**Kick-off: robot vacuum cleaner with lidar, mop and charging dock**

Our customer is a household brand that sells online under its own name. It wants a floor robot that maps a flat by laser scanner, vacuums it and wipes it with water in one run. It reopens the price every year and can move the order, so we aim at €88 ex works with the dock, at 50,000 a year.

What it has to do:
- Pass under furniture with 115 mm clear, and turn round in a 380 mm gap (soft parts aside).
- Weigh at most 3.6 kg with its dock.
- Give 3,500 Pa of suction, on 50 W at full power. Run 4.5 hours at the lowest setting, on 14.4 V like the brand's other cleaners.
- Drive at 0.25 m/s or more, on hard floors and low-pile carpet. Cross door sills 8 mm high. Stop at stairs.
- Map rooms 7 m long.
- Hold 350 ml of dirt and 250 ml of water, and not drip while it stands at its dock.
- Last an hour a day through a two-year warranty.

The dock only charges; there is no emptying station at this price. It stands with its back to a wall and takes the customer's mains adapter: 19 V, 1.2 A, 5.5 × 2.1 mm plug. A full charge may take 7 hours. The owner must be able to change the battery with a screwdriver. The household appliance standard IEC 60335-2-2 applies, and the laser must be class 1.

We have moulding machines, a toolroom and assembly lines. Within reach are firms for sheet metal, machining, die casting, wire, rubber, textiles, profiles, circuit boards and small motors.

The designer's answer:

**What the floor asks of it**

Coordinates: x runs rearward from the wheel axis, z up from the floor, in mm.

I estimate the robot at 3.05 kg and its load at 0.5 kg, so 35 N. Dry, I put its centre of mass about 13 ahead of the wheels, so a front caster 122 ahead of them carries 30 × 13/122 = 3 N. A full tank, 100 behind the wheels, takes 3 × 100/122 = 2.5 N off it. With 3 N on the brush, each wheel then carries up to 16 N.

The hardest case is the 8 mm sill. A wheel of 35 mm radius pivots about the sill's edge with a lever of √(35² − 27²) = 22 mm, so it needs 16 × 0.022 = 0.35 N·m and a grip of 22/27 = 0.8. That calls for a soft, lugged tyre.

**Where dirt, water and energy go**

| Choice | Taken | Rejected, and why |
|---|---|---|
| Dirt and water | Bin in the body, flat tank under the tail | One shared box: 350 + 250 = 600 ml, but the bin's room holds about 430 |
| Battery | Eight 18650 cells, 4S2P, 75 Wh | Four cells: 37 Wh, 2.2 h at the same draw |
| Wheel drive | Brushed motor, three spur stages | Brushless hub motor: needs its own driver, too dear at €88 |
| Water feed | Air pump and slit valves | Open wicks: they go on dripping at the dock |

The body is a 330 mm disc with its wheels on the middle line, so it turns on the spot. The battery lies ahead of the wheels and loads the caster. The brush roller, bin and fan follow rearward in a line, which keeps the air path short.

**Seeing over its own deck**

The deck's top is at 86 and the finger lip of the lid at 89. The scan slot runs from 89.5 to 96 under a fixed cap, whose top is at 103. Three screw posts hold the cap. Each 6 mm post at radius 31.2 hides about 11° from the laser and another 11° from its receiver, and the map fills those sectors as the robot moves.

The scanner head is bought, a triangulating type good for 8 m, which suits the price. It turns on one 20 × 32 bearing. Coils carry its power and light its data, so no slip ring wears.

**Wheels that drop, a brush that floats**

Each gearcase swings on a 5 mm pin and can drop its wheel by 27 mm. A spring of 0.9 mm wire, stretched by 24 mm, pulls about 11.5 N on a 43 mm lever. That gives 11.5 × 43/64 = 7.7 N at the tyre. This is less than the wheel's load, 12 N even when dry, so on a level floor the body rests on firm stops and keeps its height.

The gearcase's boss reaches into the wheel's dish. The tyre's middle is only 0.4 mm beyond the end of the inner bush, so the axle hardly bends. The inner bush carries 16 × 24.3/17.9 = 22 N, or 22/(5 × 12) = 0.4 MPa on average.

The roller frame hangs on trunnions and rides on its own brush. It rises 5 mm for carpet and sinks 2.

| Axis | Needs | Has |
|---|---|---|
| Wheel | 0.35 N·m for a moment on a sill | 3.5 mN·m × 60.7 × 0.7 = 0.15 N·m rated, 0.7 peak |
| Roller | 3 N on the brush × 0.7 × 20 mm = 0.042 N·m | 9 mN·m × 7 × 0.8 = 0.05 N·m |
| Side brush | three tufts at about 0.1 N × 85 mm = 0.026 N·m, to be tested | 0.04 N·m |
| Scanner | bearing and belt drag, to be tested | 4 mN·m at 300 rpm |
| Fan | 9 mN·m × 2,618 rad/s = 24 W | 30 W electrical |

The 54 mm impeller at 25,000 rpm has a tip speed of 71 m/s. Then ρu² is 6,000 Pa, and 3,500 Pa asks for 58% of it.

**Getting over a sill**

The belly is at 11 and the bevelled battery cover at 9. The caster's fork has a skid that slopes at 27°. At a friction of 0.25, pushing its 3 N up that slope takes 3 × tan(27° + 14°) = 2.6 N, and the tyres give 2 × 0.15/0.035 = 8.6 N at rated torque. The roller guard's plate is only 4 above the floor, so a 33° ramp leads on to it.

**Touching furniture**

The bumper slides 4 mm against two light springs and trips a switch after 2.5 mm. The springs take up about 2 × 2 N × 4 mm = 0.016 J, while a bump at 0.3 m/s brings 0.16 J. At full speed the bumper therefore reaches its stops, and a rubber band round it softens the blow. Near mapped walls the controller is to slow to 0.09 m/s, where a bump brings only 0.5 × 3.55 × 0.09² = 0.014 J.

**Water that stays in**

The pump presses air into the tank, and four slit valves let water on to the cloth at 35 mbar. The tank is 298 mm wide inside, so its own head is at most 29 mbar, even on edge. So its own weight presses no water through at the dock. Air shut in above it could: it swells by about 0.3% per °C as it warms, which may push out a few drops. So the tank's roof has a 5 mm vent under a water-repellent membrane, which passes 20 ml of air a minute at 35 mbar. When 300 ml of air warms by 1 °C a minute, 0.9 ml a minute has to leave, and 35 × 0.9/20 = 1.6 mbar drives it out. The water's head, 12 mm on a level floor, adds 1.2, so the valves hold back about 3 mbar at the dock.

The pump has to open the air port's valve as well as the outlets, so it needs 2 × 35 = 70 mbar. It is rated at 200 ml a minute at 100 mbar, of which the vent takes about a tenth.

**Pieces at 50,000 a year**

| Family | Material | Process |
|---|---|---|
| Chassis, wheel hoods, roller frame, duct, tank, dock base | ABS | injection moulded |
| Top shell, lid, front panel, bumper | PC-ABS, for knocks | injection moulded |
| Gearcases and covers | PA6-GF30, for motor heat | injection moulded |
| Gears | acetal always against PA6 | injection moulded |
| Bin; bumper windows, dock sleeve | clear PC; PC that passes infrared | injection moulded |
| Wheel; tyre | ABS; TPE | moulded; overmoulded |
| Axles, pivot pins, caster stem | C10C steel | cold headed |
| Roller core; flaps; hem cord | ABS; EPDM; PVC | extruded |
| Bumper band, inlet lip; plugs | EPDM; silicone | compression moulded |
| Gaskets, scraper, mop cloth | foam, EPDM, microfibre | die cut |
| Springs | spring steel, stainless by the water | coiled |
| Charge pads; dock contacts | brass; phosphor bronze | stamped |

This volume pays for moulds, and the price keeps them simple. Main walls are 2 to 2.4 mm, with 0.6 to 1° of draft and rounded inside corners. Where mould halves shut on each other they lean by 3°. The chassis, one of the largest tools, needs no slides. One pinion serves both wheel motors and the roller motor.

**Bought parts and leads**

Motors, fan, pump, scanner head, battery, sensors, bearings and switches are bought. The main board lies flat above the battery, with sockets along its edges. Leads from the left rear run outside the left wheel, held in forks. The bumper's leads have loops for its stroke, and their sockets open forward.

**Putting it together, and opening it again**

1. Build the wheel modules, caster, roller unit and scanner aside.
2. Fit charge pads and caster to the chassis from below and the rest from above, with the board after the battery's lead has come up through the bay's roof.
3. Plug in the scanner with the top shell on edge, then drive eight screws from below.
4. Slide on the bumper and screw on its lower strip.
5. Fit battery, guard and side brushes from below, and clip on the tank.

The battery comes out after four screws, with the side brushes turned aside. Bin, filter, roller and cloth come out by hand.

**Check against the brief**

The model that follows still lacks the changes I ask for below; those on sills hold up the release.

| Target | Verdict |
|---|---|
| €88 | not costed; brushed motors, the bought triangulating head, the shared pinion and the slide-free chassis serve it |
| 115 mm clear | met, 103 |
| 380 mm gap | met, about 342 over the mop latches |
| 3.6 kg | estimated 3.2 kg, to be weighed |
| 3,500 Pa | the fan's rating at its full 30 W, which leaves 50 − 30 = 20 W for all else; at the inlet to be tested |
| 50 W | to be tested: with all motors at rated torque, 4.1 A × 14.4 V = 59 W, so the controller slows the fan whenever the whole would pass 50 W; that costs suction, so the other 59 − 30 = 29 W and the electronics' draw must together come down to 20 W |
| 4.5 h, 14.4 V | voltage met; run time not shown, as 75 Wh allows 16.6 W and at full speed roller and side brushes alone take 14.4 × (0.9 × 0.042/0.05 + 0.3 × 0.026/0.04) = 14 W: the lowest setting must slow them, by how much is to be worked out |
| 0.25 m/s | met at 14.4 V: 82 rpm gives 0.30; near empty, 12 V gives at most 0.30 × 12/14.4 = 0.25 at rated torque, so measure it there and lower the gear ratio if it falls short |
| Low-pile carpet | to be tested |
| 8 mm sills | missed, narrow or wide, until the brush hubs rise and the tank has its ramp; then to be tested |
| Stairs | to be tested: forward with the cliff sensors, in reverse with the controller's limit on backing |
| 7 m rooms | met by the head's 8 m rating |
| 350 and 250 ml | met, about 430 and 300 |
| No dripping | to be tested, also with a splashed vent: the valves open at 35 mbar, and at the dock the water's head and warming air bring about 3 |
| Two years | about 730 h on brushed motors, to be tested |
| Adapter, wall | met once the dock has its socket: charging takes 16.8 V × 1 A = 17 W of 19 × 1.2 = 23 W, and the plug enters at the dock's right end; its 5.5 × 2.1 mm socket isn't in the model yet |
| 7 h charge | 5.2 h at 1 A plus the tail of the charge, to be tested |
| Battery change | met: four screws and a plug |
| Standards | IEC 60335-2-2 to be tested; laser class 1 not shown, the head's maker must certify it |

**Weak spots, open until changed**

- When the caster runs off a sill, the brush hubs, only 3 mm above the floor, come down on it and can jam. On sills narrower than about 30 mm the tank's upright front can catch too. The hubs must rise by more than 8 − 3 = 5 mm, into wells in the belly, with their 26 mm arms shortened to clear the battery cover and cliff sensors, which come within about 21 mm of their axes; and the tank needs a ramp before its front. The steeper tufts, their shorter grip and the push that the ramp takes have to be worked out.
- With a full tank the caster carries under 1 N, so the tail can lean on the cloth when the robot sets off. Weight must move forward, how much to be worked out once it is weighed.
- All four cliff sensors are ahead of the wheels. In reverse, only the wheels' drop switches warn of an edge. The robot could fall down a stair on to someone, so the controller is to let it back only along the track it has just driven forward, measured by the laser, as wheels can slip. Leaving the dock, whose prongs reach 165 − 86 = 79 mm under the robot, it stays on floor that its own tail stood over. An owner who sets it there by hand could leave that tail over an edge, so the guide must keep the dock a metre away from stairs. The limit on backing is still to be programmed and proven; failing that, the tail needs cliff sensors.
- The tank hangs from latches near its front. When the robot is lifted, the tail of the tank sags by about 6 mm. It needs a catch there.
- The bin's lid has no gasket, only a deep skirt. Its leak has to be measured, and a gasket added if suction suffers.
- The inlet lines up fully only up to 4° of frame lift, about 3 mm of pile. Deeper pile calls for an opening in the bin that starts higher, so that it stays inside the seal's lip.
- Some exhaust air passes beside the silencing foam, which must be widened to fill its passage.

design.py (build123d, millimetres) builds the pieces and their assembly, and ends with product, the parts list, where each made piece names the folder of its shop programs. Its other words: bodies: what moves as one, the first standing still; joins: how the copies of a body hold; joints: a tree, each at 0 in the pose drawn; stops: copies that meet at the end of a range; couples: gears, screws, belts and cables; followers: pushed along until they touch; rolls: how it runs on the floor; springs: their two ends; cables: drawn only; order: each copy with the way it comes from, and how far; show: about six seconds of the product at work; along: threaded on before the wire is fixed; bends: pressed aside as the other moves; limbs: a latch, tab or flap that bends as part of its piece; yearly: how many are made in a year; spec: the ratings, loads, sizes and flows of such a product; drives: what moves each axis. Part 1 of 4:

FILE: design.py
"""Robot vacuum cleaner with lidar, mop tank and charging dock. The nose points to -x; its left side is -y."""

from functools import cache
from math import acos, asin, atan2, cos, degrees, hypot, pi, radians, sin, sqrt, tan

from build123d import *


# ---- Moulding and fastening
WALL, THIN, RIB = 2.4, 2, 1.6
DRAFT, FINE, SHUT = 1, 0.6, 3  # degrees; FINE on deep walls, SHUT where the halves of a mould shut on each other
COVE, THIN_COVE = 1.2, 0.9  # the radii of inside corners between walls
CRUSH, PRESS, PIN_PRESS = 0.1, 0.06, 0.02  # interference on the diameter: of crush ribs, on knurls, and on pins that are shut in at both ends
RUN, CLOSE_RUN, GLUE = 0.2, 0.15, 0.1  # play on the diameter
BOSS, PILOT, CLEAR = 6, 2.4, 3.2  # for 2.9 thread-forming screws
SMALL_BOSS, SMALL_PILOT, SMALL_CLEAR = 4.8, 1.8, 2.5  # for 2.2 thread-forming screws
SIDES = (-1, 1)  # left, right

# ---- Skin
R, SKIRT, DECK, TOP = 165, 18, 79, 86
RIM_IN, RIM_EDGE = 160.4, 1.2
GAP_FRONT, GAP_REAR = -3.5, 4  # the gap between bumper and rear wall
END_BEVEL, CREASE_Y = 25, 164.7  # the bevel inside each end of the rear wall, and where it starts at the skirt
LID_R, LID_SKIRT, SEAM, SEAM_GAP, EDGE = 153.5, 81.8, -68.4, 1.5, 1.5  # the lid's edge swings up through the seam
LIP_X, LIP_R, LIP_H = 156, 20, 3  # raised finger lip of the lid
LIDAR_X, TURRET_R, TURRET_TOP, COLLAR_R = -70, 36, 103, 43.4
SCAN_LOW, SCAN_HIGH, POST_W, POST_ANGLES = 89.5, 96, 4, (60, 180, 300)
BUTTON_X, BUTTON_W, BUTTONS_L, BUTTON_Y = -128.5, 19, 56, 13.5
GROOVE_Z, GROOVE_PITCH, GROOVE_H, GROOVE_Y = 32.5, 7.5, 2.4, 78.5
VENTS = ((-52, -23), (-17.5, 17.5), (23, 52))
SPEAKER_ANGLE, SPEAKER_Z, SPEAKER_RING, SPEAKER_HOLE = -57, 53, 7, 2.6
FRONT_WINDOW = dict(angle=180, z=57.5, w=94, h=33, r=3)
SIDE_WINDOW = dict(angle=112.5, z=55.5, w=43, h=14, r=6.9)
BAND_Z, BAND_H, BAND_T, BAND_END = 35, 8.5, 2, -19
TANK_R, TANK_FRONT, TANK_Y, TANK_LOW, TANK_TOP = 170, 49, 151, 1.5, 17.8
HEM_X, HEM_W, HEM_NOTCH_Y, CLOTH_INSET = 43, 3, 138, 3  # the cloth's front hem, whose ends stand free
LATCH_X, LATCH_Z, LATCH_L, LATCH_H, LATCH_OUT = 64.5, 9.6, 24, 11.6, 2.2
DOCK_X, DOCK_L, DOCK_W, DOCK_H, DOCK_BASE, LAMP_Y = -199.5, 134, 42, 86, 10, 22
BRUSH_X, BRUSH_Y, BRUSH_R, BRUSH_ANGLE, TUFT_LEAD, TUFT_W, TUFT_T = -99, 96, 85, 102, 9, 5, 2

# ---- Chassis
BELLY, PLATE, PLATE_R = 11, 21, 162
FLOOR, UNDER_PLATE, UNDER_DECK, UNDER_TOP = BELLY + WALL, PLATE - WALL, DECK - WALL, TOP - WALL
TRAY_R, TRAY_X, TRAY_END, RAMP_R, RAMP_H = 158, 7.5, 47, 200, 5.5
BAY_X0, BAY_X1, BAY_Y, BAY_TOP, BAY_LEAD = -102.5, -63, 72, 49.5, (-85, -67.4)
PACK_PLUG = (20, 5.8)  # JST XH, 7 poles; it passes through the bay's roof
PACK_L, PACK_W, PACK_Y, PACK_SOCKET_Z = 134, 37, 2.5, 25  # eight 18650 cells
TOWER_TOP = 58
both = lambda *places: [(x, s * y) for x, y in places for s in SIDES]
TOWERS = both((-115, 72), (-52, 73), (66, 122), (122, 88))
COVER_SCREWS, SUNK_D, SUNK_H = both((-70, 79), (-107.8, 44)), 5.5, 1.3  # countersunk heads
BOARD_Z, BOARD_T, BOARD_X0, BOARD_X1, BOARD_Y = 57, 1.6, -146, -62, 65
BOARD_SCREWS = [(-116, 0), *both((-116, 50), (-76, 49))]
PAD_X, PAD_Y, PAD_W, PAD_PLATE, PAD_TAB, PAD_LEG, PAD_NECK, PAD_FOLD, STRIP_T = -113, 28, 14, 10, 6, 8, 1.6, 60, 0.4
EAR_Z, EAR_T, EAR_REACH = 22, 2, 9  # screw ears of the small sensors
CLIFFS = [(-133.5, -46, 18), (-133.5, 46, -18), (-82, -118, 90), (-82, 118, -90)]  # x, y, the way the ear points
REED_Z, REEDS = 28, [(66, 92.5, 0), (100, -104, 180)]  # bin, mop
BIN_MAGNET, TANK_MAGNET = (66, 81.5), (100, -104)
PUMP_AT, PUMP_EARS, PUMP_Z = (106, -61), 24, 30
AIR_PORT, SPIGOT_D, SPIGOT_TIP, NIPPLE_TOP, GROMMET_D = (94, -26), 6, 13.7, 30, 9
SPEAKER_R, SPEAKER_EARS, SPEAKER_EAR_Z = 156, both((147, 7)), 44
TANK_PEGS = both((80, 110))
FORKS = ((-30, -149, FLOOR, 2.8), (30, -149, FLOOR, 2.8), (53, 96, PLATE, 5.6))  # that hold the leads: x, y, root, width of the slot
FORK_SLOT_Z, FORK_TIP_Z = 38, 52

# ---- Bumper's guides
TRAVEL, NOSE_R, NOSE_X, NOSE_LOW, FLANGE_R, FLANGE_TOP = 4, 159.5, 3.4, 64, 152, 81.4
BUMPER_BOSS_R, BUMPER_BOSS_ANGLES, BUMPER_BOSS_TOP = 160.5, (107, 132, 165, 195, 228, 253), 25
STOP_X, STOP_Y, YAW = -30, 156, 0.75  # struck off centre, it yaws so many degrees about the far stop
RETURN_Y, RETURN_Z, RETURN_X0, RETURN_X1, RETURN_D, RETURN_WIRE = 88, 32, -127, -114, 6.2, 0.4
SWITCH_L, SWITCH_H, SWITCH_T, SWITCH_HOLES, SWITCH_HOLE_X, SWITCH_HOLE = 12.8, 6.5, 5.8, 6.5, 4.8, 2.3  # ultra-subminiature microswitch
PLUNGER, PRESSED, BUMPED = 2.4, 1.7, 2.3  # its stroke, and how far a wheel's finger and the bumper press it at their stops; it trips at 0.8
BUMP_X, BUMP_Y, BUMP_Z = -133, 64, 29
SENSOR_Z, SENSOR_SCREWS, SENSOR_BACK = -4, 7.5, 156.8
WALL_SENSOR_X = -8  # along its window, rearward, where the bumper's stroke keeps it off the right gear cover

# ---- Wheel modules. Their pieces are drawn for the left side: X along the robot, Y up, Z outward from the gearcase
WHEEL_R, RIM_R, WHEEL_Z0, WHEEL_Z1, LUGS, LUG_H = 35, 30, -19, -1, 20, 2
CASE_Y, CASE_H, PIVOT, DROP = 125, 12.6, (-64, 24), 24
WHEEL_STAGES = ((0.5, 12, 48), (0.6, 12, 52), (0.8, 12, 42))  # module, pinion, wheel
ROLLER_STAGES = ((0.5, 12, 56), (0.8, 22, 33))
SHIFT, BACKLASH, THRUST = 0.3, 0.1, 0.4  # a boss or bush stands out by THRUST, so that a gear's face runs clear of the wall
MOTOR_D, MOTOR_SHAFT, MOTOR_HOLES, MOTOR_PILOT = 27.7, 2.3, 16, 10  # 360 and 385 motors
AXLE_D, GEAR_SEAT_D, AXLE_END_D, BUSH_D, BUSH_PLAY, GEAR_PIN = 5, 4.5, 4, 8, 0.04, 2  # the gear's knurl stands 4.75 across, and passes through the inner bush
AXLE_HEAD, AXLE_Z0, AXLE_Z1, GEAR_Z0, GEAR_Z1 = (8, 1.3), -17.7, 16, 2.7, 12.4
PIVOT_D, PIVOT_SEAT_D, BARREL_D, BARREL_BORE, BARREL_Z0, BARREL_Z1, PIVOT_SHOULDER, PIVOT_SEAT_END = 5, 4, 9.6, 5.1, -10, 10, -10.3, -23.5
FINGER, FINGER_D, FINGER_TAPER = (-67, 67), 5.2, 2  # tapered, so that it meets its stops at its root
SPRING_Z, SPRING_D, HOOD_EYE_X = 6.5, 7, 31
EYE_D, EYE_HOLE, EYE_T, EYE_ROOM, EYE_POST = 5, 1.8, 2.4, 6, 3.6  # the closed eyes that take the spring's hooks, the room under each, and its post
HOOD_R, HOOD_Z, HOOD_RIM, HOOD_LOW = 38, -23.5, -0.6, 14
TYRE_OPENING = (-38, 37, 103.9, 125.5)  # in the floor, x and y; the tyre swings forward as it drops
HOOD_FEET = ((-74.5, 22, -29), (32, 22, -29), (48, 29, -12))  # x, seat height, Z

# ---- Caster
CASTER_X, CASTER_WELL, CASTER_ROOF, CASTER_TOP = -127.5, 18.5, 30, 40
FORK_R, FORK_LOW, FORK_TOP, TRAIL, CASTER_R, CASTER_W, STEM_D, CASTER_PIN = 17.8, 3.5, 24, 5, 10, 13, 4, 3
CASTER_AXLE, SKID = (CASTER_PIN, 18, 5, 1), ((-19, 12.5), (-1, FORK_LOW))  # shank, length, head; the slope of the fork's leading edge

# ---- Roller
ROLLER, ROLLER_R, ROLLER_Y0, ROLLER_Y1, ROLLER_CAP_D, SQUARE = (-6, 20), 20, -72, 81, 28, 5.3
CORE_BORE, SLOT_FLOOR, SLOT_LIP, CORE_R, SLOT_W, SLOT_MOUTH = 16, 9.5, 11.2, 12.5, 5.2, 2.7  # a hexagonal tube with a T-slot on each flat
FRAME_PIVOT, FRAME_Y0, FRAME_Y1, FRAME_LOW, TUNNEL_R = (-52, 36), -82, 90, 6, 21.4
FLOAT, SINK = 6.5, 2.5  # degrees: the frame rides on its brush, which can rise 5 and sink 2 below the floor's level
FRAME_FRONT, FRAME_REAR, LEDGE, LEDGE_Z, HOOK_RAMP = -30, 17.9, 1.2, 19, 0.65
ARM_Y, TRUNNION_D, SADDLE_Y, CAP_SCREW_Y = 50, 6, 54.6, 62.5
DRIVE_LEAN, DRIVE_H, DRIVE_EARS = 105, 11.6, 20
MOUTH_Y, MOUTH_Z0, MOUTH_Z1, SEAL_L, SEAL_LIP, SEAL_FLARE = 38, 28, 41, 7.5, 0.9, 4.3
GUARD_LOW, GUARD_HOOKS, GUARD_HOOK_W, SCRAPER_X = 4, ((-1, -25), (-1, 25), (1, -58), (1, 58)), 10.5, 10.5
CAP_ROOM = 1.2  # between the flange of the idle cap and the end of the guard's opening
SILL_RAMP, OPENING_X = ((-44, 12), (-31.6, GUARD_LOW)), -46  # the guard's ramp starts above the belly, in the floor's opening

# ---- Bin, duct and fan
BIN_X0, BIN_X1, BIN_Y, BIN_TOP, BIN_CORNER, WELL_GAP, WELL_LOW = 23.2, 85.8, 88.3, 79.5, 8, 0.7, 53
SEAT_Y, BIN_STOP_W, BIN_STOP_T, BIN_STOP_TOP, OPENING_END = 72, 10, 2, 26, 26  # the ribs under the bin, the stops that hold it against its gasket, and the end of the floor's opening
FILTER_X0, FILTER_X1, FILTER_Y, FILTER_TOP = 68, 78, 55, 72
CATCH_Z, CATCH_W, CATCH_H, CATCH_OUT, TAB_W, TAB_T, TAB_GAP, TAB_LOW, TAB_ROOM = 65, 8, 3, 1.2, 16, 1.4, 0.2, 58.5, 4.8  # the barbs on the bin, and its lid's spring tabs
OUTLET_Y0, OUTLET_Y1, OUTLET_Z0, OUTLET_Z1, LEAD_IN = -10, 50, 27, 39, 1.5
INLET_Z0, INLET_Z1 = 30, 41  # inside the seal's lip from the frame's lower stop up to 4 degrees, which is a carpet's pile
FLAP, FLAP_LOW, FLAP_ROOT = (82, 22, 0.5), 27.5, 44.5  # length, height, thickness; it is glued above its root
DUCT_X, DUCT_TOP, FAN_AT, FAN_R, FAN_Z, FAN_EAR_Z, FAN_INLET = 87.1, 44, (123.5, 30), 34, 46.1, 53, 30
FOAM_ANGLE, FOAM_R, DUCT_PEGS = -11, 154, [(90.6, -12.3), (90.6, 71.3), (133.6, 71.3)]

# ---- Lidar, lid hinge and buttons
BASE_Z, BEARING_Z, ROTOR_TOP, ROTOR_R, BELT_Z, BELT_D = 67, 74, 85, 27, 71, 1.5
ROTOR_PULLEY, MOTOR_PULLEY, BELT_SPAN, BELT_ANGLE = 30, 5, 46, 60
LEG_R, HEAD_SCREW_R, BASE_EAR_R = 31.2, 21.5, 39
HINGE, HINGE_Y, HINGE_T, HINGE_PIN, NECK, NECK_R, TAIL, LID_OPEN = (-82, 80.5), 85, 20, 2.9, 4.2, 17.2, 25, 100
PANEL_SCREWS, PANEL_SEAT = both((-100, 103), (-138, 44)), DECK - THIN
LID_MAGNETS, MAGNET_D, MAGNET_H = both((120, 68)), 6, 3  # two pairs, 1.6 apart, keep the lid shut and the bin in when the robot is turned over
TACT_H, STROKE, BUTTON_FLANGE, BUTTON_PLAY = 7, 0.3, 1.2, 0.5  # the play under the panel keeps a switch from being held down

# ---- Mop tank and dock
LATCH_HOOK_Y, LATCH_TRAVEL, LATCH_SEAT_Y, FILLER = 139, 1.8, 127, (140, 50)
RUNNER_L, RUNNER_GAP = 8, 11  # the two runners of a latch, and the room between them for the rails of its spring
DRIPS, TAPES = both((70, 25), (70, 75)), both((110, 60))
VALVE_D, VALVE_T, DRIP_D = 6, 1.2, 3.2  # slit valves in the four outlets and the air port
VENT_AT, VENT_D, VENT_T, VENT_HOLE = (94, 26), 10, 0.3, 5  # the membrane through which warming air leaves the tank
KEEPER_D, KEEPER_BORE, KEEPER_SLOT, VALVE_SQUEEZE = 5.5, 2.8, 1.4, 0.25  # the slotted posts over the outlet valves
HEM_FOOT, HEM_WEB, HEM_LOW, HEM_TOP, HEM_PLAY = 0.6, 1, 3.8, 6.6, 0.3  # the cord that is sewn along the hem slides in a channel of the tank
PRONG_Y, PRONG_W, PRONG_END, PRONG_H, CONTACT_X, CONTACT_W = 26.3, 10.4, -106, 6.6, -146, 6
FUNNEL_END, FUNNEL_TIP = -86, 2.6  # the prongs end in points, which gather the caster from 11 to either side
DOCK_LOW, FOOT_D, FOOT_H, DOCK_FEET = 0.5, 6, 1.5, both((-11, 48), (PAD_X - DOCK_X, PRONG_Y))
DOCK_TOWERS, DOCK_BOARD_Z, DOCK_BOARD_SCREWS, DOCK_LEAD = [(0, -50), (10.4, 44)], 38, [(-4, -34), (-11, 38)], (14, PRONG_Y)
JACK_X, JACK_MOUTH = -4.5, 61  # the adapter plugs in at the right end, so that the back stands against a wall
BEAM_X, BEAM_Y, VANE_X0, VANE_X1, VANE_T, VANE_HEAD, VANE_TOP = -7.5, 3.9, -5, 17.4, 2.4, 6, 54  # the two homing diodes, and the vane that parts their beams


# ---- Places that follow from the sizes
def polar(radius, angle, centre=(0, 0)):
    return centre[0] + radius * cos(radians(angle)), centre[1] + radius * sin(radians(angle))


def swung(point, centre, angle):
    dx, dy = point[0] - centre[0], point[1] - centre[1]
    return polar(hypot(dx, dy), degrees(atan2(dy, dx)) + angle, centre)


def lean(height, draft=FINE):
    return height * tan(radians(draft))


skin_r = lambda z: R - lean(z - SKIRT)
centres = lambda stage: stage[0] * (stage[1] + stage[2]) / 2
ratio = lambda stage: stage[2] / stage[1]
AXLE = (0, WHEEL_R)
SECOND = polar(centres(WHEEL_STAGES[2]), 180, AXLE)
FIRST = polar(centres(WHEEL_STAGES[1]), 180, SECOND)
MOTOR_ANGLE = 150
WHEEL_MOTOR = polar(centres(WHEEL_STAGES[0]), MOTOR_ANGLE, FIRST)
CASE_LOBES = ((AXLE, 18.2), (SECOND, 17), (FIRST, 13.2), (WHEEL_MOTOR, 11))  # room round each gear
CASE_SCREWS = [(-12, WHEEL_R + 18.4), (-12, WHEEL_R - 18.4), (-54.6, 27.2)]
BIN_STOP_X = BIN_X0 + lean(BIN_TOP - BIN_STOP_TOP + 1, DRAFT)
ARM_EYE, HOOD_EYE = (FINGER[0] + EYE_ROOM, FINGER[1]), (HOOD_EYE_X, FINGER[1])
FINGER_DOWN = swung(FINGER, PIVOT, -DROP)
finger_r = lambda z: FINGER_D / 2 - lean(-z, FINGER_TAPER)
STOP_GAP = finger_r(HOOD_RIM) - lean(HOOD_RIM - HOOD_Z - WALL)  # from the finger's axis to the foot of a stop
DROP_SWITCH = (FINGER_DOWN[0] + finger_r(HOOD_Z - SWITCH_T / 2) + PLUNGER - PRESSED, FINGER_DOWN[1])
DROP_PEG, DROP_SCREW = ((DROP_SWITCH[0] + SWITCH_HOLE_X, DROP_SWITCH[1] + s * SWITCH_HOLES / 2) for s in SIDES)
BUMP_SCREWS, BUMP_PEGS = (both((BUMP_X + SWITCH_HOLE_X, BUMP_Y + s * SWITCH_HOLES / 2)) for s in SIDES)
LAYSHAFT = polar(centres(ROLLER_STAGES[1]), DRIVE_LEAN, ROLLER)
ROLLER_MOTOR = polar(centres(ROLLER_STAGES[0]), DRIVE_LEAN, LAYSHAFT)
DRIVE_LOBES = ((ROLLER, 14.7), (LAYSHAFT, 15.1), (ROLLER_MOTOR, 11))
DRIVE_SCREWS = [(ROLLER[0] + s * DRIVE_EARS, ROLLER[1]) for s in SIDES]
DRIVE_TOP_SCREW = polar(17.4, 30, LAYSHAFT)
FRAME_TOP = ROLLER[1] + TUNNEL_R + 2.3
ARM_SLOPE_X = FRAME_FRONT - LEDGE  # the arms' lower edges rise from here at 45 degrees
FLOAT_STOP_X = 9
FLOAT_STOP_Z = FRAME_PIVOT[1] + (FRAME_TOP - FRAME_PIVOT[1]) / cos(radians(FLOAT)) + lean(FLOAT_STOP_X - FRAME_PIVOT[0], FLOAT)
SINK_STOP_X = OPENING_X - 0.6
SINK_STOP_Z = (lambda x, z: z + (x - SINK_STOP_X) * tan(radians(45 + SINK)))(*swung((ARM_SLOPE_X, FRAME_LOW), FRAME_PIVOT, -SINK))
SADDLE_TOP = FRAME_PIVOT[1] + (TRUNNION_D + RUN) / 2
LIDAR = (LIDAR_X, 0)
LIDAR_MOTOR = polar(BELT_SPAN, BELT_ANGLE)
LEGS = [polar(LEG_R, a) for a in POST_ANGLES]
BASE_EARS = [polar(BASE_EAR_R, BELT_ANGLE + 45 + 90 * k) for k in range(4)]
at_lidar = lambda places: [(LIDAR_X + x, y) for x, y in places]
BUMPER_BOSSES = [polar(BUMPER_BOSS_R, a) for a in BUMPER_BOSS_ANGLES]
FAN_EARS = [polar(FAN_R + 4.5, a) for a in (80, 260)]
at_fan = lambda places: [(FAN_AT[0] + x, FAN_AT[1] + y) for x, y in places]
SPEAKER_POSTS = [swung(at, (0, 0), SPEAKER_ANGLE) for at in SPEAKER_EARS]
PUMP_POSTS = [(PUMP_AT[0], PUMP_AT[1] + s * PUMP_EARS) for s in SIDES]
ears = lambda sensors: [polar(EAR_REACH, a, (x, y)) for x, y, a in sensors]
hood_posts = lambda side: [(x, side * (CASE_Y + z), height) for x, height, z in HOOD_FEET]
BOARD_TOP, BUTTON_LOW = BOARD_Z + BOARD_T, UNDER_TOP - BUTTON_PLAY - BUTTON_FLANGE
HINGE_SEATS, HINGE_TOP = both(*((HINGE[0], HINGE_Y + s * (HINGE_T / 2 + 2)) for s in SIDES)), DECK + HINGE_PIN + RUN
RING = Plane.XZ  # sections that are revolved about Z


# ---- Sketches
def disc(d, *places):
    with BuildSketch() as s:
        with Locations(*(places or [(0, 0)])):
            Circle(d / 2)
    return s.sketch


def oblong(x0, x1, y0, y1, corner=0):
    with BuildSketch() as s:
        with Locations(((x0 + x1) / 2, (y0 + y1) / 2)):
            if corner:
                RectangleRounded(abs(x1 - x0), abs(y1 - y0), corner)
            else:
                Rectangle(abs(x1 - x0), abs(y1 - y0))
    return s.sketch


def tile(w, h, *places, corner=0):
    return merged(oblong(x - w / 2, x + w / 2, y - h / 2, y + h / 2, corner) for x, y in places or [(0, 0)])


def link(a, b, width):
    """A bar with round ends about a and b."""
    with BuildSketch() as s:
        with Locations(((a[0] + b[0]) / 2, (a[1] + b[1]) / 2)):
            SlotCenterToCenter(hypot(b[0] - a[0], b[1] - a[1]), width, rotation=degrees(atan2(b[1] - a[1], b[0] - a[0])))
    return s.sketch


def outline(*points, corner=0):
    """A polygon. A third number is the radius of that corner alone."""
    with BuildSketch() as s:
        with BuildLine():
            Polyline(*(at[:2] for at in points), close=True)
        make_face()
        if corner:
            fillet(s.vertices(), corner)
        for x, y, radius in (at for at in points if len(at) == 3):
            fillet(s.vertices().sort_by_distance((x, y))[0], radius)
    return s.sketch


def merged(sketches):
    return Sketch() + list(sketches)


behind = lambda x: oblong(x, 250, -250, 250)
ahead = lambda x: oblong(-250, x, -250, 250)
mirrored = lambda sketch: sketch + sketch.mirror(Plane.XZ)


def teeth(module, count, shift):
    """A 20 degree involute gear with a tooth on +X."""
    pitch = module * count / 2
    base, tip, root = pitch * cos(radians(20)), pitch + module * (1 + shift), pitch - module * (1.25 - shift)
    involute = lambda r: tan(acos(base / r)) - acos(base / r)
    thickness = module * (pi / 2 + 2 * shift * tan(radians(20))) - BACKLASH / 2
    half = lambda r: degrees(thickness / (2 * pitch) + involute(pitch) - involute(max(r, base)))
    flank = [root, (root + tip) / 2, tip] if root > base else [root, base + (tip - base) / 3, tip]
    with BuildSketch() as s:
        with BuildLine():
            for k in range(count):
                a, step = k * 360 / count, 360 / count
                ThreePointArc([polar(r, a - half(r)) for r in flank])
                Line(polar(tip, a - half(tip)), polar(tip, a + half(tip)))
                ThreePointArc([polar(r, a + half(r)) for r in flank[::-1]])
                Line(polar(root, a + half(root)), polar(root, a + step - half(root)))
        make_face()
    return s.sketch


# ---- Features, for use inside BuildPart
def prism(sketch, z0, z1, draft=0, on=Plane.XY):
    """The sketch at z0, drawn out to z1; with draft it narrows on the way."""
    with BuildPart() as p:
        solids = [extrude(f if f.normal_at().Z > 0 else -f, abs(z1 - z0), dir=(0, 0, 1), taper=draft, mode=Mode.PRIVATE) for f in sketch.faces()]
    return [on.location * Pos(0, 0, z0) * (s if z1 > z0 else s.mirror(Plane.XY)) for part in solids for s in part.solids()]


def pad(sketch, z0, z1, draft=0, on=Plane.XY):
    add(prism(sketch, z0, z1, draft, on))


def pocket(sketch, z0, z1, draft=0, on=Plane.XY):
    add(prism(sketch, z0, z1, draft, on), mode=Mode.SUBTRACT)


def rounded(solids, z, radius):
    """Each solid with its edges on that level rounded."""
    return [s.fillet(radius, s.edges().filter_by_position(Axis.Z, z - 0.01, z + 0.01)) for s in solids]


def hollow(sketch, z0, z1, draft, radius):
    """A pocket whose floor runs into its walls with a radius."""
    add(rounded(prism(sketch, z0, z1, draft), z1, radius), mode=Mode.SUBTRACT)


def coves(part, z, radius):
    """Rounds the roots of all walls that stand on that level so far."""
    def root(edge, up):
        aside = (edge % 0.4).cross(up)
        return any(part.is_inside(edge @ 0.4 + (up + aside * s) * 0.05) for s in SIDES)

    floors = part.faces().filter_by(Plane.XY).filter_by_position(Axis.Z, z - 0.01, z + 0.01)
    fillet([edge for floor in floors for edge in floor.edges() if root(edge, floor.normal_at())], radius)


def round_at(part, places, radius):
    """Rounds the edges that lie nearest to these places."""
    fillet([min(part.edges(), key=lambda edge: edge.distance_to(at)) for at in places], radius)


def standing(sketch, z0, z1, draft, root, top=0):
    """A prism with a radius at its root, and one round its top."""
    ground = prism(tile(500, 500), z0, 2 * z0 - z1)
    with BuildPart() as p:
        add(ground)
        add(rounded(prism(sketch, z0, z1, draft), z1, top) if top else prism(sketch, z0, z1, draft))
        coves(p.part, z0, root)
        add(ground, mode=Mode.SUBTRACT)
    return p.part


def wall(*sizes):
    add(standing(*sizes))


def turned(*profile):
    """A solid of revolution about Z from (radius, z) corners."""
    with BuildPart() as p:
        revolve(RING * outline(*profile), Axis.Z)
    return p.part


def put(solid, places, mode=Mode.ADD):
    add([Pos(*at) * solid for at in places], mode=mode)


def bosses(places, root, tip, small=False, depth=9):
    """Screw bosses with a cored pilot hole and its lead-in."""
    outer, hole, way = (SMALL_BOSS if small else BOSS) / 2, (SMALL_PILOT if small else PILOT) / 2, 1 if tip > root else -1
    tall = abs(tip - root)
    put(turned((0, root), (outer + lean(tall), root), (outer, tip), (0, tip)), places)
    put(turned((0, tip), (hole + 0.3, tip), (hole, tip - way * 0.4), (hole - lean(depth), tip - way * depth), (0, tip - way * depth)), places, Mode.SUBTRACT)


def towers(places, foot):
    """Hollow cones that take a screw from below, with its seat at the top."""
    tall, under = TOWER_TOP - foot, TOWER_TOP - WALL
    wall(disc(2 * (4.9 + lean(tall - WALL, DRAFT)), *places), foot + WALL, TOWER_TOP, DRAFT, THIN_COVE)
    put(turned((0, foot), (3.2 + lean(tall, DRAFT), foot), (3.2, under), (CLEAR / 2, under), (CLEAR / 2, TOWER_TOP), (0, TOWER_TOP)), places, Mode.SUBTRACT)


def shell_bosses(places, root):
    """Long bosses that hang from a shell on to the towers, cored to their root."""
    tall = root - TOWER_TOP
    put(turned((0, root), (BOSS / 2 + lean(tall), root), (BOSS / 2, TOWER_TOP), (0, TOWER_TOP)), places)
    pocket(disc(PILOT, *places), TOWER_TOP, root, FINE)


def spokes(reach, width, at=(0, 0)):
    return merged(Pos(*at) * Rot(0, 0, 60 * k) * tile(reach, width) for k in range(3))


def seat(d, at, mouth, floor):
    """A drafted bore with six straight ribs, whose crests lie on the diameter d."""
    pocket(disc(d, at), mouth, floor)
    pocket(disc(d + 0.4 + 2 * lean(abs(floor - mouth)), at) - disc(d - 1, at) - spokes(d + 2, min(d / 11, 1.4), at), mouth, floor, FINE)


def lead_in_bore(d, mouth, end, bevel=0.4):
    """A plain bore down from its bevelled mouth."""
    return turned((0, mouth), (d / 2 + bevel, mouth), (d / 2, mouth - bevel), (d / 2, end), (0, end))


ACROSS = Plane.XZ  # sketches in (x, z), drawn out toward -y
ALONG = Plane.YZ  # sketches in (y, z), drawn out toward +x


def facing(angle, z=0):
    """Sketches in (sideways, up), drawn out from the robot's axis toward that bearing."""
    return Plane((0, 0, z), x_dir=(*polar(1, angle + 90), 0), z_dir=(*polar(1, angle), 0))


# ================================================================ Chassis
def nose_ramp(level, inset=0):
    """A cone that bevels the tray's nose at 45 degrees, so that it rides up on to a sill."""
    foot = RAMP_R - RAMP_H - inset
    return Pos(TRAY_X - TRAY_R + RAMP_R, 0) * turned((0, level), (foot, level), (foot + PLATE + 1 - level, PLATE + 1), (0, PLATE + 1))


def bin_stop_rooms():
    """The room of each of the bin's stops, and under it down to the belly."""
    front = BIN_STOP_X - BIN_STOP_T - lean(PLATE - BELLY, SHUT)
    return prism(mirrored(oblong(front, OPENING_END + 2 * THIN, SEAT_Y - BIN_STOP_W / 2, SEAT_Y + BIN_STOP_W / 2)), BELLY, BIN_STOP_TOP, SHUT)


def bin_stops():
    """They reach out over the roller's opening, and stand before the bin's foot. Their undersides slope, clear of the rising guard."""
    x, foot, step, top = BIN_STOP_X, OPENING_END + THIN, PLATE - 0.4, BIN_STOP_TOP
    section = outline((OPENING_END, FLOOR), (foot, FLOOR), (foot - 0.1, step), (x + 0.1, step), (x, top - 1), (x - 1, top), (x - 3, top), (x - 3, PLATE))
    side_view = prism(section, -R, R, on=ACROSS)[0]
    return [room & side_view for room in bin_stop_rooms()]


def make_chassis():
    with BuildPart() as p:
        # Plate, the wall of the exhaust chamber, and the tray
        pad(disc(2 * PLATE_R) & disc(2 * PLATE_R, (TRAVEL + 0.4, 0)), UNDER_PLATE, PLATE)
        pad(outline((123, -19), (123, -57, 3.4), (149, -57), (149, -54.8), (125.2, -54.8, COVE), (125.2, -19)), PLATE, 66, FINE)
        coves(p.part, PLATE, COVE)
        add(prism(disc(2 * TRAY_R, (TRAY_X, 0)) & ahead(TRAY_END), UNDER_PLATE, BELLY, 5)[0] & nose_ramp(BELLY))
        coves(p.part, UNDER_PLATE, COVE)
        tray = rounded(prism(disc(2 * (TRAY_R - 2.2), (TRAY_X, 0)) & ahead(TRAY_END - 2.2), PLATE, FLOOR, 5), FLOOR, COVE)[0] & nose_ramp(FLOOR, 1)
        add(tray, mode=Mode.SUBTRACT)
        pocket(disc(25.6, *both((BRUSH_X, BRUSH_Y))), PLATE, FLOOR, DRAFT)  # room for the side brushes' motors
        # Notches in which the bumper's bosses and stops run
        sway = lambda x: lean(STOP_X - x, YAW)
        notches = [link((x - 30, y), (x + TRAVEL + 0.2 - sway(x), y), SMALL_BOSS + 0.7 + 2 * sway(x)) for x, y in BUMPER_BOSSES]
        pocket(merged([*notches, mirrored(oblong(STOP_X, STOP_X + 2 * TRAVEL, STOP_Y - RUN, R))]), UNDER_PLATE - COVE, PLATE)
        # Battery bay and caster well
        wall(oblong(BAY_X0 - WALL, BAY_X1 + WALL, -BAY_Y - WALL, BAY_Y + WALL, 4), FLOOR, BAY_TOP + WALL, DRAFT, COVE, THIN)
        wall(disc(2 * (CASTER_WELL + 2.2), (CASTER_X, 0)), FLOOR, CASTER_ROOF + WALL, DRAFT, THIN_COVE, THIN)
        pad(disc(STEM_D + 4.4, (CASTER_X, 0)), CASTER_ROOF + WALL, CASTER_TOP, DRAFT)
        hollow(oblong(BAY_X0, BAY_X1, -BAY_Y, BAY_Y, 2), BELLY, BAY_TOP, DRAFT, COVE)
        hollow(disc(2 * CASTER_WELL, (CASTER_X, 0)), BELLY, CASTER_ROOF, DRAFT, COVE)
        pocket(disc(STEM_D + RUN, (CASTER_X, 0)), CASTER_ROOF, CASTER_TOP)
        pad(merged(oblong(x - RIB / 2, x + RIB / 2, PACK_Y + s * (PACK_L / 2 + 0.6), s * (BAY_Y + 1.2)) for x in (-98.4, -71.6) for s in SIDES), BAY_TOP, BELLY + 12, FINE)
        pocket(tile(PACK_PLUG[0] + 2, PACK_PLUG[1] + 1.6, BAY_LEAD, corner=1), BAY_TOP - COVE, BAY_TOP + WALL)
        # Towers for the top shell
        towers([t for t in TOWERS if t[0] < TRAY_END], BELLY)
        towers([t for t in TOWERS if t[0] > TRAY_END], UNDER_PLATE)
        # Saddles of the roller frame, and the posts on which its arms stop when it sinks
        px, pz = FRAME_PIVOT
        pad(mirrored(tile(11.4, 3.4, (px, SADDLE_Y))), FLOOR, SADDLE_TOP, FINE)
        stop_x = SINK_STOP_X + lean(SINK_STOP_Z - FLOOR)
        pad(mirrored(oblong(stop_x - WALL, stop_x, ARM_Y - 2.5, SADDLE_Y - 1)), FLOOR, SINK_STOP_Z, FINE)
        pad(mirrored(oblong(px - 1, px + 1, SADDLE_Y, CAP_SCREW_Y - 2)), FLOOR, pz - 5, FINE)
        pocket(merged([disc(TRUNNION_D + RUN, FRAME_PIVOT), tile(TRUNNION_D + RUN, 8, (px, pz + 4))]), -SADDLE_Y - 3, SADDLE_Y + 3, on=ACROSS)
        # Seats of the bumper's springs and switches
        cheek = RETURN_D / 2 + 0.6
        cradle = oblong(RETURN_X1 - 6, RETURN_X1 + 1.8, RETURN_Y - cheek - 1.8, RETURN_Y + cheek + 1.8) - oblong(RETURN_X1 - 9, RETURN_X1 - lean(RETURN_Z - FLOOR), RETURN_Y - cheek, RETURN_Y + cheek)
        cradle -= outline(*((RETURN_X1 - deep, RETURN_Y + s * half) for deep, half, s in ((3, cheek, -1), (3, cheek, 1), (6, cheek + 0.8, 1), (6, cheek + 0.8, -1))))
        pad(mirrored(cradle), FLOOR, RETURN_Z + 6, FINE)
        pad(disc(3.4, *BUMP_PEGS), FLOOR, BUMP_Z, FINE)
        pad(disc(SWITCH_HOLE - 0.1, *BUMP_PEGS), BUMP_Z, BUMP_Z + 3)
        bosses(BUMP_SCREWS, FLOOR, BUMP_Z, True)
        # Ribs: the bin's seat, and stiffeners
        pad(mirrored(oblong(OPENING_END + 1, TRAY_END - 1, SEAT_Y - RIB / 2, SEAT_Y + RIB / 2)), FLOOR, PLATE, DRAFT)
        pad(merged(oblong(BAY_X1 + 1, OPENING_X - 2, y - 0.8, y + 0.8) for y in (-25, 0, 25)), FLOOR, PLATE, DRAFT)
        pad(disc(3, *DUCT_PEGS), PLATE, PLATE + 3, 3)
        for x, y, root, slot in FORKS:
            pad(tile(WALL, slot + 4.4, (x, y)), root, FORK_TIP_Z, FINE)
            pocket(tile(4, slot + 0.3, (x, y)), FORK_TIP_Z, FORK_SLOT_Z, FINE)
        # Air nipple above the plate, and its spigot below
        put(turned((0, SPIGOT_TIP), (SPIGOT_D / 2 - 0.5, SPIGOT_TIP), (SPIGOT_D / 2 - 0.05, SPIGOT_TIP + 0.8), (SPIGOT_D / 2, UNDER_PLATE), (2.2, PLATE), (2, NIPPLE_TOP), (0, NIPPLE_TOP)), [AIR_PORT])
        pocket(disc(2.3, AIR_PORT), NIPPLE_TOP, SPIGOT_TIP, FINE)
        # Screw bosses
        bosses(BOARD_SCREWS[:1], CASTER_ROOF + WALL, BOARD_Z, True)
        bosses(BOARD_SCREWS[1:3], FLOOR, BOARD_Z, True, 12)
        bosses(BOARD_SCREWS[3:], BAY_TOP + WALL, BOARD_Z, True, 6)
        bosses(ears(CLIFFS), FLOOR, EAR_Z, True, 8)
        bosses(ears(REEDS), PLATE, REED_Z, True, 7)
        bosses(PUMP_POSTS, PLATE, PUMP_Z, True)
        bosses(SPEAKER_POSTS, PLATE, SPEAKER_EAR_Z, True, 12)
        bosses(both((px, CAP_SCREW_Y)), FLOOR, SADDLE_TOP, depth=16)
        for foot, root in zip(zip(*map(hood_posts, SIDES)), (FLOOR, FLOOR, PLATE)):
            bosses([(x, y) for x, y, _ in foot], root, foot[0][2], depth=8.5)
        pad(disc(BOSS + 0.4, *COVER_SCREWS), FLOOR, PLATE, DRAFT)
        pocket(disc(PILOT, *COVER_SCREWS), BELLY, PLATE, FINE)
        # Openings in the floor
        floor = [oblong(OPENING_X, OPENING_END, -99.6, FRAME_Y1 + 3.5, 2), mirrored(oblong(*TYRE_OPENING, 1.5) + oblong(-50, 24, 123.5, 143.5, 2.5))]
        floor += [Pos(x, y) * Rot(0, 0, a) * tile(5.4, 13.4, corner=1) for x, y, a in CLIFFS]
        floor += [disc(7.3, *both((BRUSH_X, BRUSH_Y))), disc(CLEAR, *both(*((BRUSH_X, BRUSH_Y + s * 8.5) for s in SIDES)))]
        floor += [tile(PAD_TAB + RUN, 1.2, *both(*((PAD_X, PAD_Y + s * (PAD_W - STRIP_T) / 2) for s in SIDES)))]
        pocket(merged(floor), BELLY, FLOOR + THIN_COVE)
        pocket(merged([mirrored(oblong(LATCH_X - 5.4, LATCH_X + 5.4, LATCH_HOOK_Y - LATCH_TRAVEL - 0.6, LATCH_HOOK_Y + 2.4)), disc(6.3, *TANK_PEGS)]), UNDER_PLATE, PLATE)
        add(bin_stops())
    return p.part


def make_battery_cover():
    """Its edges are bevelled and its screws sunk, so that it slides over a sill."""
    with BuildPart() as p:
        low = BELLY - THIN
        plates = [oblong(BAY_X0 - 3, BAY_X1 + 3, -BAY_Y - 3, BAY_Y + 3, 4), *(link(at, ((BAY_X0 + BAY_X1) / 2, 0.6 * at[1]), 11.4) for at in COVER_SCREWS)]
        for plate in plates:
            pad(plate, BELLY - 0.5, BELLY)
            pad(plate, BELLY - 0.5, low, 50)
        pad(mirrored(oblong(BAY_X0 + 3, BAY_X1 - 3, BAY_Y - 1.7, BAY_Y - 0.3)), BELLY, BELLY + 3, DRAFT)
        put(turned((0, low), (SUNK_D / 2, low), (CLEAR / 2, low + (SUNK_D - CLEAR) / 2), (CLEAR / 2, BELLY), (0, BELLY)), COVER_SCREWS, Mode.SUBTRACT)
    return p.part


def make_pivot_cap():
    with BuildPart() as p:
        pad(oblong(-6.2, 6.2, -(CAP_SCREW_Y - SADDLE_Y) - 1.4, 4, 1.5), 0, WALL)
        pocket(disc(CLEAR), 0, WALL)
    return p.part


def bent_strip(legs, bends, thickness=STRIP_T, radius=STRIP_T):
    """The side view of a strip: straight legs from the origin along +X, with a bend after each but the last (up is positive)."""
    at, heading, faces = (0, 0), 0, []
    for length, bend in zip(legs, (*bends, 0)):
        faces.append(Pos(*at) * Rot(0, 0, heading) * oblong(0, length, 0, thickness))
        at = polar(length, heading, at)
        if bend:
            centre = polar(radius + thickness, heading + 90, at) if bend > 0 else polar(radius, heading - 90, at)
            start = heading - 90 if bend > 0 else heading + 90
            fan = outline(centre, *(polar(4 * (radius + thickness), start + bend * k / 2, centre) for k in range(3)))
            faces.append((disc(2 * (radius + thickness), centre) - disc(2 * radius, centre)) & fan)
            at, heading = swung(at, centre, bend), heading + bend
    return merged(faces)


PAD_FLAT, PAD_TIP = PAD_W - 4 * STRIP_T, PAD_LEG - PAD_NECK - radians(PAD_FOLD) * 1.5 * STRIP_T


def charge_pad(legs, bends):
    with BuildPart() as p:
        pad(tile(PAD_W, PAD_PLATE), 0, STRIP_T)
        half = bent_strip((PAD_FLAT / 2, *legs), bends)
        pad(half + half.mirror(Plane.YZ), -PAD_TAB / 2, PAD_TAB / 2, on=ALONG)
    return p.part


def make_charge_pad():
    """Its legs go straight through the floor, and are then folded over."""
    return charge_pad((PAD_NECK, PAD_TIP), (90, PAD_FOLD))


# ================================================================ Top shell, lid and turret
def rim_profile():
    return (R, SKIRT), (skin_r(TOP - RIM_EDGE), TOP - RIM_EDGE), (skin_r(TOP) - 1.5, TOP), (RIM_IN, TOP)


def rear_half():
    """What lies behind the gap."""
    return prism(outline((GAP_REAR, SKIRT), (GAP_REAR + lean(80), SKIRT + 80), (250, SKIRT + 80), (250, SKIRT)), -250, 250, on=ACROSS)


def end_bevel(side):
    """It runs out toward the top, so that the mould's parting can cross the wall's end at a slant."""
    with BuildPart() as p:
        for z in (SKIRT, NOSE_LOW):
            x, y = GAP_REAR + lean(z - SKIRT), CREASE_Y - lean(z - SKIRT, SHUT)
            with BuildSketch(Plane.XY.offset(z)):
                add(outline(*((x + lean(inward, END_BEVEL), side * (y - inward)) for inward in (-1, 3)), (x - 1, side * (y - 3))))
        loft(ruled=True)
    return p.part


@cache
def shell_skin():
    with BuildPart() as p:
        add(turned((0, SKIRT), *rim_profile(), (RIM_IN - 0.2, DECK, COVE), (0, DECK)))
        add(rear_half(), mode=Mode.INTERSECT)
        pad(disc(2 * NOSE_R, (NOSE_X, 0)) & ahead(12), NOSE_LOW, DECK, DRAFT)
    return p.part


def grooves(rows, y0, y1):
    return merged(oblong(y0, y1, z - GROOVE_H / 2, z + GROOVE_H / 2, 1) for z in (GROOVE_Z + k * GROOVE_PITCH for k in rows))


def vents():
    return merged(grooves(range(1, 5), *span) for span in VENTS)


def speaker_holes():
    """Seen from the side. They are round on the wall, and run along Y for the mould's slide"""
    with BuildSketch() as s:
        for aside, up in ((0, 0), *(polar(SPEAKER_RING, 45 * k) for k in range(8))):
            bearing = SPEAKER_ANGLE + degrees(aside / R)
            with Locations((polar(skin_r(SPEAKER_Z), bearing)[0], SPEAKER_Z + up)):
                Ellipse(SPEAKER_HOLE / 2 * abs(sin(radians(bearing))), SPEAKER_HOLE / 2)
    return s.sketch


def bin_outline(grow=0):
    return oblong(BIN_X0 - grow, BIN_X1 + grow, -BIN_Y - grow, BIN_Y + grow, BIN_CORNER + grow)


def make_top_shell():
    with BuildPart() as p:
        add(shell_skin())
        pocket(disc(2 * (R - WALL)), SKIRT, NOSE_LOW, FINE)
        hollow(disc(2 * (skin_r(NOSE_LOW) - WALL)) & behind(GAP_REAR + 2.8), NOSE_LOW, UNDER_DECK, FINE, COVE)
        hollow(disc(2 * (NOSE_R - WALL), (NOSE_X, 0)) & ahead(12), NOSE_LOW, UNDER_DECK, DRAFT, COVE)
        add([end_bevel(side) for side in SIDES], mode=Mode.SUBTRACT)
        # Exhaust grooves and vents, speaker holes
        floor = turned((0, SKIRT), (R - 1, SKIRT), (skin_r(DECK) - 1, DECK), (0, DECK))
        add([g - floor for g in prism(grooves(range(5), -GROOVE_Y, GROOVE_Y), 130, R + 5, on=ALONG)], mode=Mode.SUBTRACT)
        pocket(vents(), 145, R + 5, on=ALONG)
        pocket(speaker_holes(), 126, R, on=ACROSS)
        # Well of the bin
        well = lambda grow: (bin_outline(WELL_GAP + grow), oblong(BIN_X0 - TAB_ROOM - grow, BIN_X1 + TAB_ROOM + grow, -TAB_W / 2 - 1.2 - grow, TAB_W / 2 + 1.2 + grow, 1 + grow))
        for outside in well(2.3):
            wall(outside, UNDER_DECK, WELL_LOW, FINE, COVE)
        for room in well(0):
            pocket(room, DECK, WELL_LOW, DRAFT)
        # Seats of the magnets that hold the lid
        pad(disc(MAGNET_D + 3.6, *LID_MAGNETS), UNDER_DECK, DECK - MAGNET_H - RIB, DRAFT)
        pocket(disc(MAGNET_D + GLUE, *LID_MAGNETS), DECK, DECK - MAGNET_H)
        # Bosses, the roller frame's upper stops and ribs
        shell_bosses(TOWERS, UNDER_DECK)
        bosses(at_lidar(BASE_EARS), UNDER_DECK, BASE_Z)
        stop_x = FLOAT_STOP_X + lean(UNDER_DECK - FLOAT_STOP_Z)
        pad(mirrored(oblong(stop_x - 10, stop_x, 29, 31)), UNDER_DECK, FLOAT_STOP_Z, FINE)
        pad(merged([oblong(-30, BIN_X0 - TAB_ROOM - 1.3, -0.7, 0.7), mirrored(oblong(BIN_X1 + 2, 128, 79.3, 80.7))]), UNDER_DECK, UNDER_DECK - 5, DRAFT)
        # Cheeks for the hinge pins
        hx = HINGE[0]
        cheeks = [(x + s * ((HINGE_PIN + RUN) / 2 + 1.2), y) for x, y in HINGE_SEATS for s in SIDES]
        pad(tile(2.4, 3.4, *cheeks), DECK, HINGE_TOP)
        # Openings in the deck
        holes = [disc(2 * ROTOR_R + 1.6, LIDAR), disc(CLEAR, *at_lidar(LEGS)), disc(SMALL_CLEAR, *PANEL_SCREWS), disc(6.6, *both((BUTTON_X, BUTTON_Y)))]
        holes += [mirrored(oblong(hx - 13, hx + NECK_R + NECK / 2 + 0.6, HINGE_Y - HINGE_T / 2 - 0.3, HINGE_Y + HINGE_T / 2 + 0.3))]
        pocket(merged(holes), UNDER_DECK, DECK)
        pocket(disc(SMALL_BOSS, *PANEL_SCREWS), UNDER_DECK, PANEL_SEAT)
    return p.part


def top_disc():
    """Lid and front panel as one dish, with its rounded edge and skirt."""
    with BuildPart() as p:
        pad(disc(2 * LID_R), LID_SKIRT, TOP)
        fillet(p.edges().sort_by(Axis.Z)[-1], EDGE)
        pocket(disc(2 * (LID_R - 2.2)), LID_SKIRT, UNDER_TOP)
    return p.part


def lip_dome(crown):
    ball = (LIP_R**2 + LIP_H**2) / (2 * LIP_H)
    return Pos(LIP_X, 0, crown - ball) * Rot(90, 0, 0) * Solid.make_sphere(ball)


def make_lid():
    with BuildPart() as p:
        add(top_disc())
        add(lip_dome(TOP + LIP_H) & prism(disc(2 * LID_R), TOP - EDGE, TOP + 2 * LIP_H)[0])
        add(lip_dome(UNDER_TOP + LIP_H), mode=Mode.SUBTRACT)
        pocket(ahead(SEAM + SEAM_GAP / 2) + disc(2 * COLLAR_R + 1, LIDAR), DECK, TOP + 1)
        # Ribs, two of which keep the bin down, and the rings that take the magnets and rest on the deck
        pad(merged([tile(1.3, 250, (0, 0)), tile(1.3, 200, (100, 0)), mirrored(oblong(-50, 80, 104.4, 105.7))]), UNDER_TOP, LID_SKIRT + 0.4)
        pad(tile(14, 1.2, *both(*((HINGE[0] + NECK_R + 12, HINGE_Y + s * (HINGE_T / 2 + 0.7)) for s in SIDES))), UNDER_TOP, LID_SKIRT)
        pad(tile(40, 1.3, *both((BIN_MID, 60))), UNDER_TOP, BIN_TOP + THIN + 0.5)
        pad(disc(MAGNET_D + 3, *LID_MAGNETS), UNDER_TOP, DECK, DRAFT)
        pocket(disc(MAGNET_D + GLUE, *LID_MAGNETS), UNDER_TOP, DECK)
    return p.part


def button_pair(grow=0):
    reach = (BUTTONS_L - BUTTON_W) / 2
    return link((0, -reach), (0, reach), BUTTON_W + 2 * grow)


def make_front_panel():
    with BuildPart() as p:
        add(top_disc())
        pocket(merged([behind(SEAM - SEAM_GAP / 2), disc(2 * COLLAR_R + 0.6, LIDAR), Pos(BUTTON_X, 0) * button_pair(0.3)]), DECK, TOP + 1)
        # Bosses, and pads that keep the hinge pins in
        bosses(PANEL_SCREWS, UNDER_TOP, DECK, True, 5.2)
        pad(tile(6, 1.8, *HINGE_SEATS), UNDER_TOP, HINGE_TOP)
    return p.part

def make_hinge_arm():
    """A swan neck about its two pins. Fully open, its tail lies under the deck."""
    under, tail_z = UNDER_TOP - HINGE[1], UNDER_DECK - HINGE[1] - NECK / 2
    knee, tip = (swung((x, tail_z), (0, 0), -LID_OPEN) for x in (sqrt(NECK_R**2 - tail_z**2), TAIL))
    with BuildPart() as p:
        span = outline((0, 0), (2 * knee[0], 2 * knee[1]), (40, -40), (40, under), (0, under))
        arc = (disc(2 * NECK_R + NECK) - disc(2 * NECK_R - NECK)) & span
        section = merged([link((0, 0), knee, NECK - 0.2), link(knee, tip, NECK), disc(NECK + 0.4, knee), arc, oblong(NECK_R - 1, NECK_R + 20, under - NECK, under)])
        for side in SIDES:
            pad(section, 0, side * HINGE_T / 2, FINE)
            pad(disc(HINGE_PIN), side * HINGE_T / 2, side * (HINGE_T / 2 + 3))
    return p.part


def make_button():
    with BuildPart() as p:
        own_half = oblong(-20, 20, 0.25, 40)
        pad(button_pair(1.3) & own_half, BUTTON_LOW, BUTTON_LOW + BUTTON_FLANGE)
        pad(button_pair() & own_half, BUTTON_LOW + BUTTON_FLANGE, TOP, DRAFT)
        pocket(button_pair(-1.5) & oblong(-20, 20, 1.75, 40), BUTTON_LOW, TOP - 1.8, DRAFT)
        # Stem
        pad(disc(5.6, (0, BUTTON_Y)), TOP - 1.8, BOARD_TOP + TACT_H, FINE)
        pocket(disc(2.6, (0, BUTTON_Y)), BOARD_TOP + TACT_H, TOP - 1.8, FINE)
    return p.part


def make_turret_collar():
    with BuildPart() as p:
        inside, band = LEG_R + 3.4, TURRET_R + 0.5
        section = outline((inside, SCAN_LOW), (band, SCAN_LOW), (band + 0.1, TOP), (COLLAR_R, TOP), (COLLAR_R - 0.1, DECK), (COLLAR_R - 1.7, DECK), (COLLAR_R - 1.8, TOP - THIN, THIN_COVE), (inside + 0.1, TOP - THIN))
        with BuildSketch(RING) as s:
            add(section)
            fillet(s.vertices().sort_by_distance((band, TOP))[0], 2)
        revolve(axis=Axis.Z)
    return p.part


def make_turret_cap():
    with BuildPart() as p:
        pad(disc(2 * TURRET_R), SCAN_HIGH, TURRET_TOP, 2)
        fillet(p.edges().sort_by(Axis.Z)[-1], 0.8)
        hollow(disc(2 * (TURRET_R - 2.2)), SCAN_HIGH, TURRET_TOP - 2.2, 2, COVE)
        pad(merged(Rot(0, 0, a) * oblong(LEG_R + 1.5, TURRET_R - 0.3, -POST_W / 2, POST_W / 2) for a in POST_ANGLES), SCAN_HIGH, SCAN_LOW, DRAFT)
        bosses(LEGS, TURRET_TOP - 2.2, DECK, depth=21)
    return p.part


# ================================================================ Bumper
def window_outline(window, grow=0):
    return tile(window["w"] + 2 * grow, window["h"] + 2 * grow, corner=window["r"] + grow)


def window_plane(window, up=0):
    return facing(window["angle"], window["z"] + up)


def side_opening(grow=0):
    """Its ends flare outward, so that a slide along Y can form it."""
    w, h, r = (SIDE_WINDOW[key] for key in "whr")
    with BuildPart() as p:
        for depth in (6, 0):
            with BuildSketch(Plane.XY.offset(R - depth)):
                RectangleRounded(w + 1.8 + 2 * grow - 2 * lean(depth, 26), h + 2 * grow, r + grow)
        loft(ruled=True)
    return p.part


def side_cut():
    """The opening in the bumper, with room for the scar of the window's gate in its upper edge"""
    x, opening = polar(R - 1, SIDE_WINDOW["angle"])[0], side_opening(0.05)
    relief = (window_plane(SIDE_WINDOW, 0.6) * opening) & prism(tile(3.4, 2 * R, (x, R)), SIDE_WINDOW["z"], TOP)[0]
    return window_plane(SIDE_WINDOW) * opening + relief


def bumper_skin():
    return turned((0, SKIRT), *rim_profile(), (RIM_IN - 0.15, FLANGE_TOP, COVE / 2), (0, FLANGE_TOP))


BUMPER_INSIDE = (skin_r(BUMPER_BOSS_TOP) - WALL, BUMPER_BOSS_TOP), (skin_r(DECK) - WALL, DECK - 0.1, COVE), (FLANGE_R, DECK + 0.5), (FLANGE_R, TOP)


def bumper_room():
    """Inside the wall, which flares at its foot, up to the flange, whose underside rises toward its edge."""
    return turned((0, SKIRT), (BUMPER_INSIDE[0][0] + lean(BUMPER_BOSS_TOP - SKIRT, SHUT), SKIRT), *BUMPER_INSIDE, (0, TOP))


def make_bumper():
    with BuildPart() as p:
        add(bumper_skin())
        add(bumper_room(), mode=Mode.SUBTRACT)
        # Bosses for the lower strip, spring seats and switch pushers
        feet = merged(link(at, polar(R - 2.8, a), SMALL_BOSS + 0.2) for at, a in zip(BUMPER_BOSSES, BUMPER_BOSS_ANGLES))
        inner = prism(feet, BUMPER_BOSS_TOP, SKIRT, DRAFT)
        seats = [(s * RETURN_Y, RETURN_Z) for s in SIDES]
        cross = lambda span: tile(span, 1.8, *seats) + tile(1.8, span, *seats)
        inner += prism(cross(8.4), -143, RETURN_X0, FINE, ALONG)
        grip = (RETURN_D - 2 * RETURN_WIRE + PRESS) / 2  # each spring is pushed on to a peg, and goes in with the bumper
        peg = turned((0, 0), (grip, 0), (grip, 2.5), (grip - 0.7, 5), (0, 5)) & prism(tile(9, 1.3) + tile(1.3, 9), 0, 5)[0]
        inner += [ALONG.location * Pos(*at, RETURN_X0) * peg for at in seats]
        pusher_x = BUMP_X - PLUNGER + BUMPED - TRAVEL
        inner += prism(tile(6, 2.8, *((s * BUMP_Y, BUMP_Z + SWITCH_T / 2) for s in SIDES)), -152, pusher_x, DRAFT, ALONG)
        limit = turned((0, SKIRT), (R - 1, SKIRT), (skin_r(DECK) - 1, DECK), (0, DECK))
        add([piece & limit for piece in inner])
        pocket(disc(SMALL_PILOT, *BUMPER_BOSSES), SKIRT, BUMPER_BOSS_TOP)
        pocket(window_outline(FRONT_WINDOW, 0.15), R - 15, R + 2, on=window_plane(FRONT_WINDOW))
        add(side_cut(), mode=Mode.SUBTRACT)
        pocket(outline((GAP_FRONT, SKIRT), (GAP_FRONT - lean(80), SKIRT + 80), (250, SKIRT + 80), (250, SKIRT)), -250, 250, on=ACROSS)
    return p.part


def wall_layer(window, depth):
    """All that lies deeper than this under the skin, in a window's own frame: Y up, Z outward."""
    low, high = -50, 50
    return Rot(-90, 0, 0) * turned((0, low), (skin_r(window["z"] + low) - depth, low), (skin_r(window["z"] + high) - depth, high), (0, high))


def sensor_screws(window):
    x, y = (0, SENSOR_Z) if window is FRONT_WINDOW else (WALL_SENSOR_X, 0)
    return [(x + s * SENSOR_SCREWS, y) for s in SIDES]


def make_front_window():
    with BuildPart() as p:
        pad(window_outline(FRONT_WINDOW, 2), R - 20, R)
        add(wall_layer(FRONT_WINDOW, WALL), mode=Mode.INTERSECT)
        add(prism(window_outline(FRONT_WINDOW), R - 20, R + 1)[0] & wall_layer(FRONT_WINDOW, 0))
        add(wall_layer(FRONT_WINDOW, WALL + 1.1), mode=Mode.SUBTRACT)
        # Bosses for the receiver
        bosses(sensor_screws(FRONT_WINDOW), R - 3, SENSOR_BACK, True, 5.6)
    return p.part


def make_side_window():
    with BuildPart() as p:
        add(side_opening() & wall_layer(SIDE_WINDOW, 0))
        add(wall_layer(SIDE_WINDOW, WALL), mode=Mode.SUBTRACT)
        # Bosses for the wall sensor
        bosses(sensor_screws(SIDE_WINDOW), R - 2, SENSOR_BACK, True, 5.4)
    return p.part


def make_bumper_band():
    with BuildPart() as p:
        low, high, r = BAND_Z - BAND_H / 2, BAND_Z + BAND_H / 2, skin_r(BAND_Z)
        add(turned((skin_r(low), low), (r + BAND_T - 0.6, low + 0.3), (r + BAND_T, low + 1.5), (r + BAND_T, high - 1.5), (r + BAND_T - 0.6, high - 0.3), (skin_r(high), high)))
        add(prism(link((-250, BAND_Z), (BAND_END - BAND_H / 2, BAND_Z), BAND_H + 0.4), -250, 250, on=ACROSS), mode=Mode.INTERSECT)
    return p.part


def make_bumper_strip():
    with BuildPart() as p:
        add(turned((0, SKIRT - THIN), (R - 1.2, SKIRT - THIN), (R - 0.6, SKIRT - THIN + 0.6), (R - 0.6, SKIRT), (0, SKIRT)))
        pocket(merged([disc(2 * TRAY_R + 0.6, (TRAY_X - TRAVEL - 0.3, 0)), behind(GAP_FRONT - 4), disc(3, *BUMPER_BOSSES)]), SKIRT - THIN, SKIRT)
        pad(mirrored(oblong(STOP_X, STOP_X + TRAVEL, STOP_Y + 0.2, STOP_Y + 2.6)), SKIRT, PLATE)
    return p.part
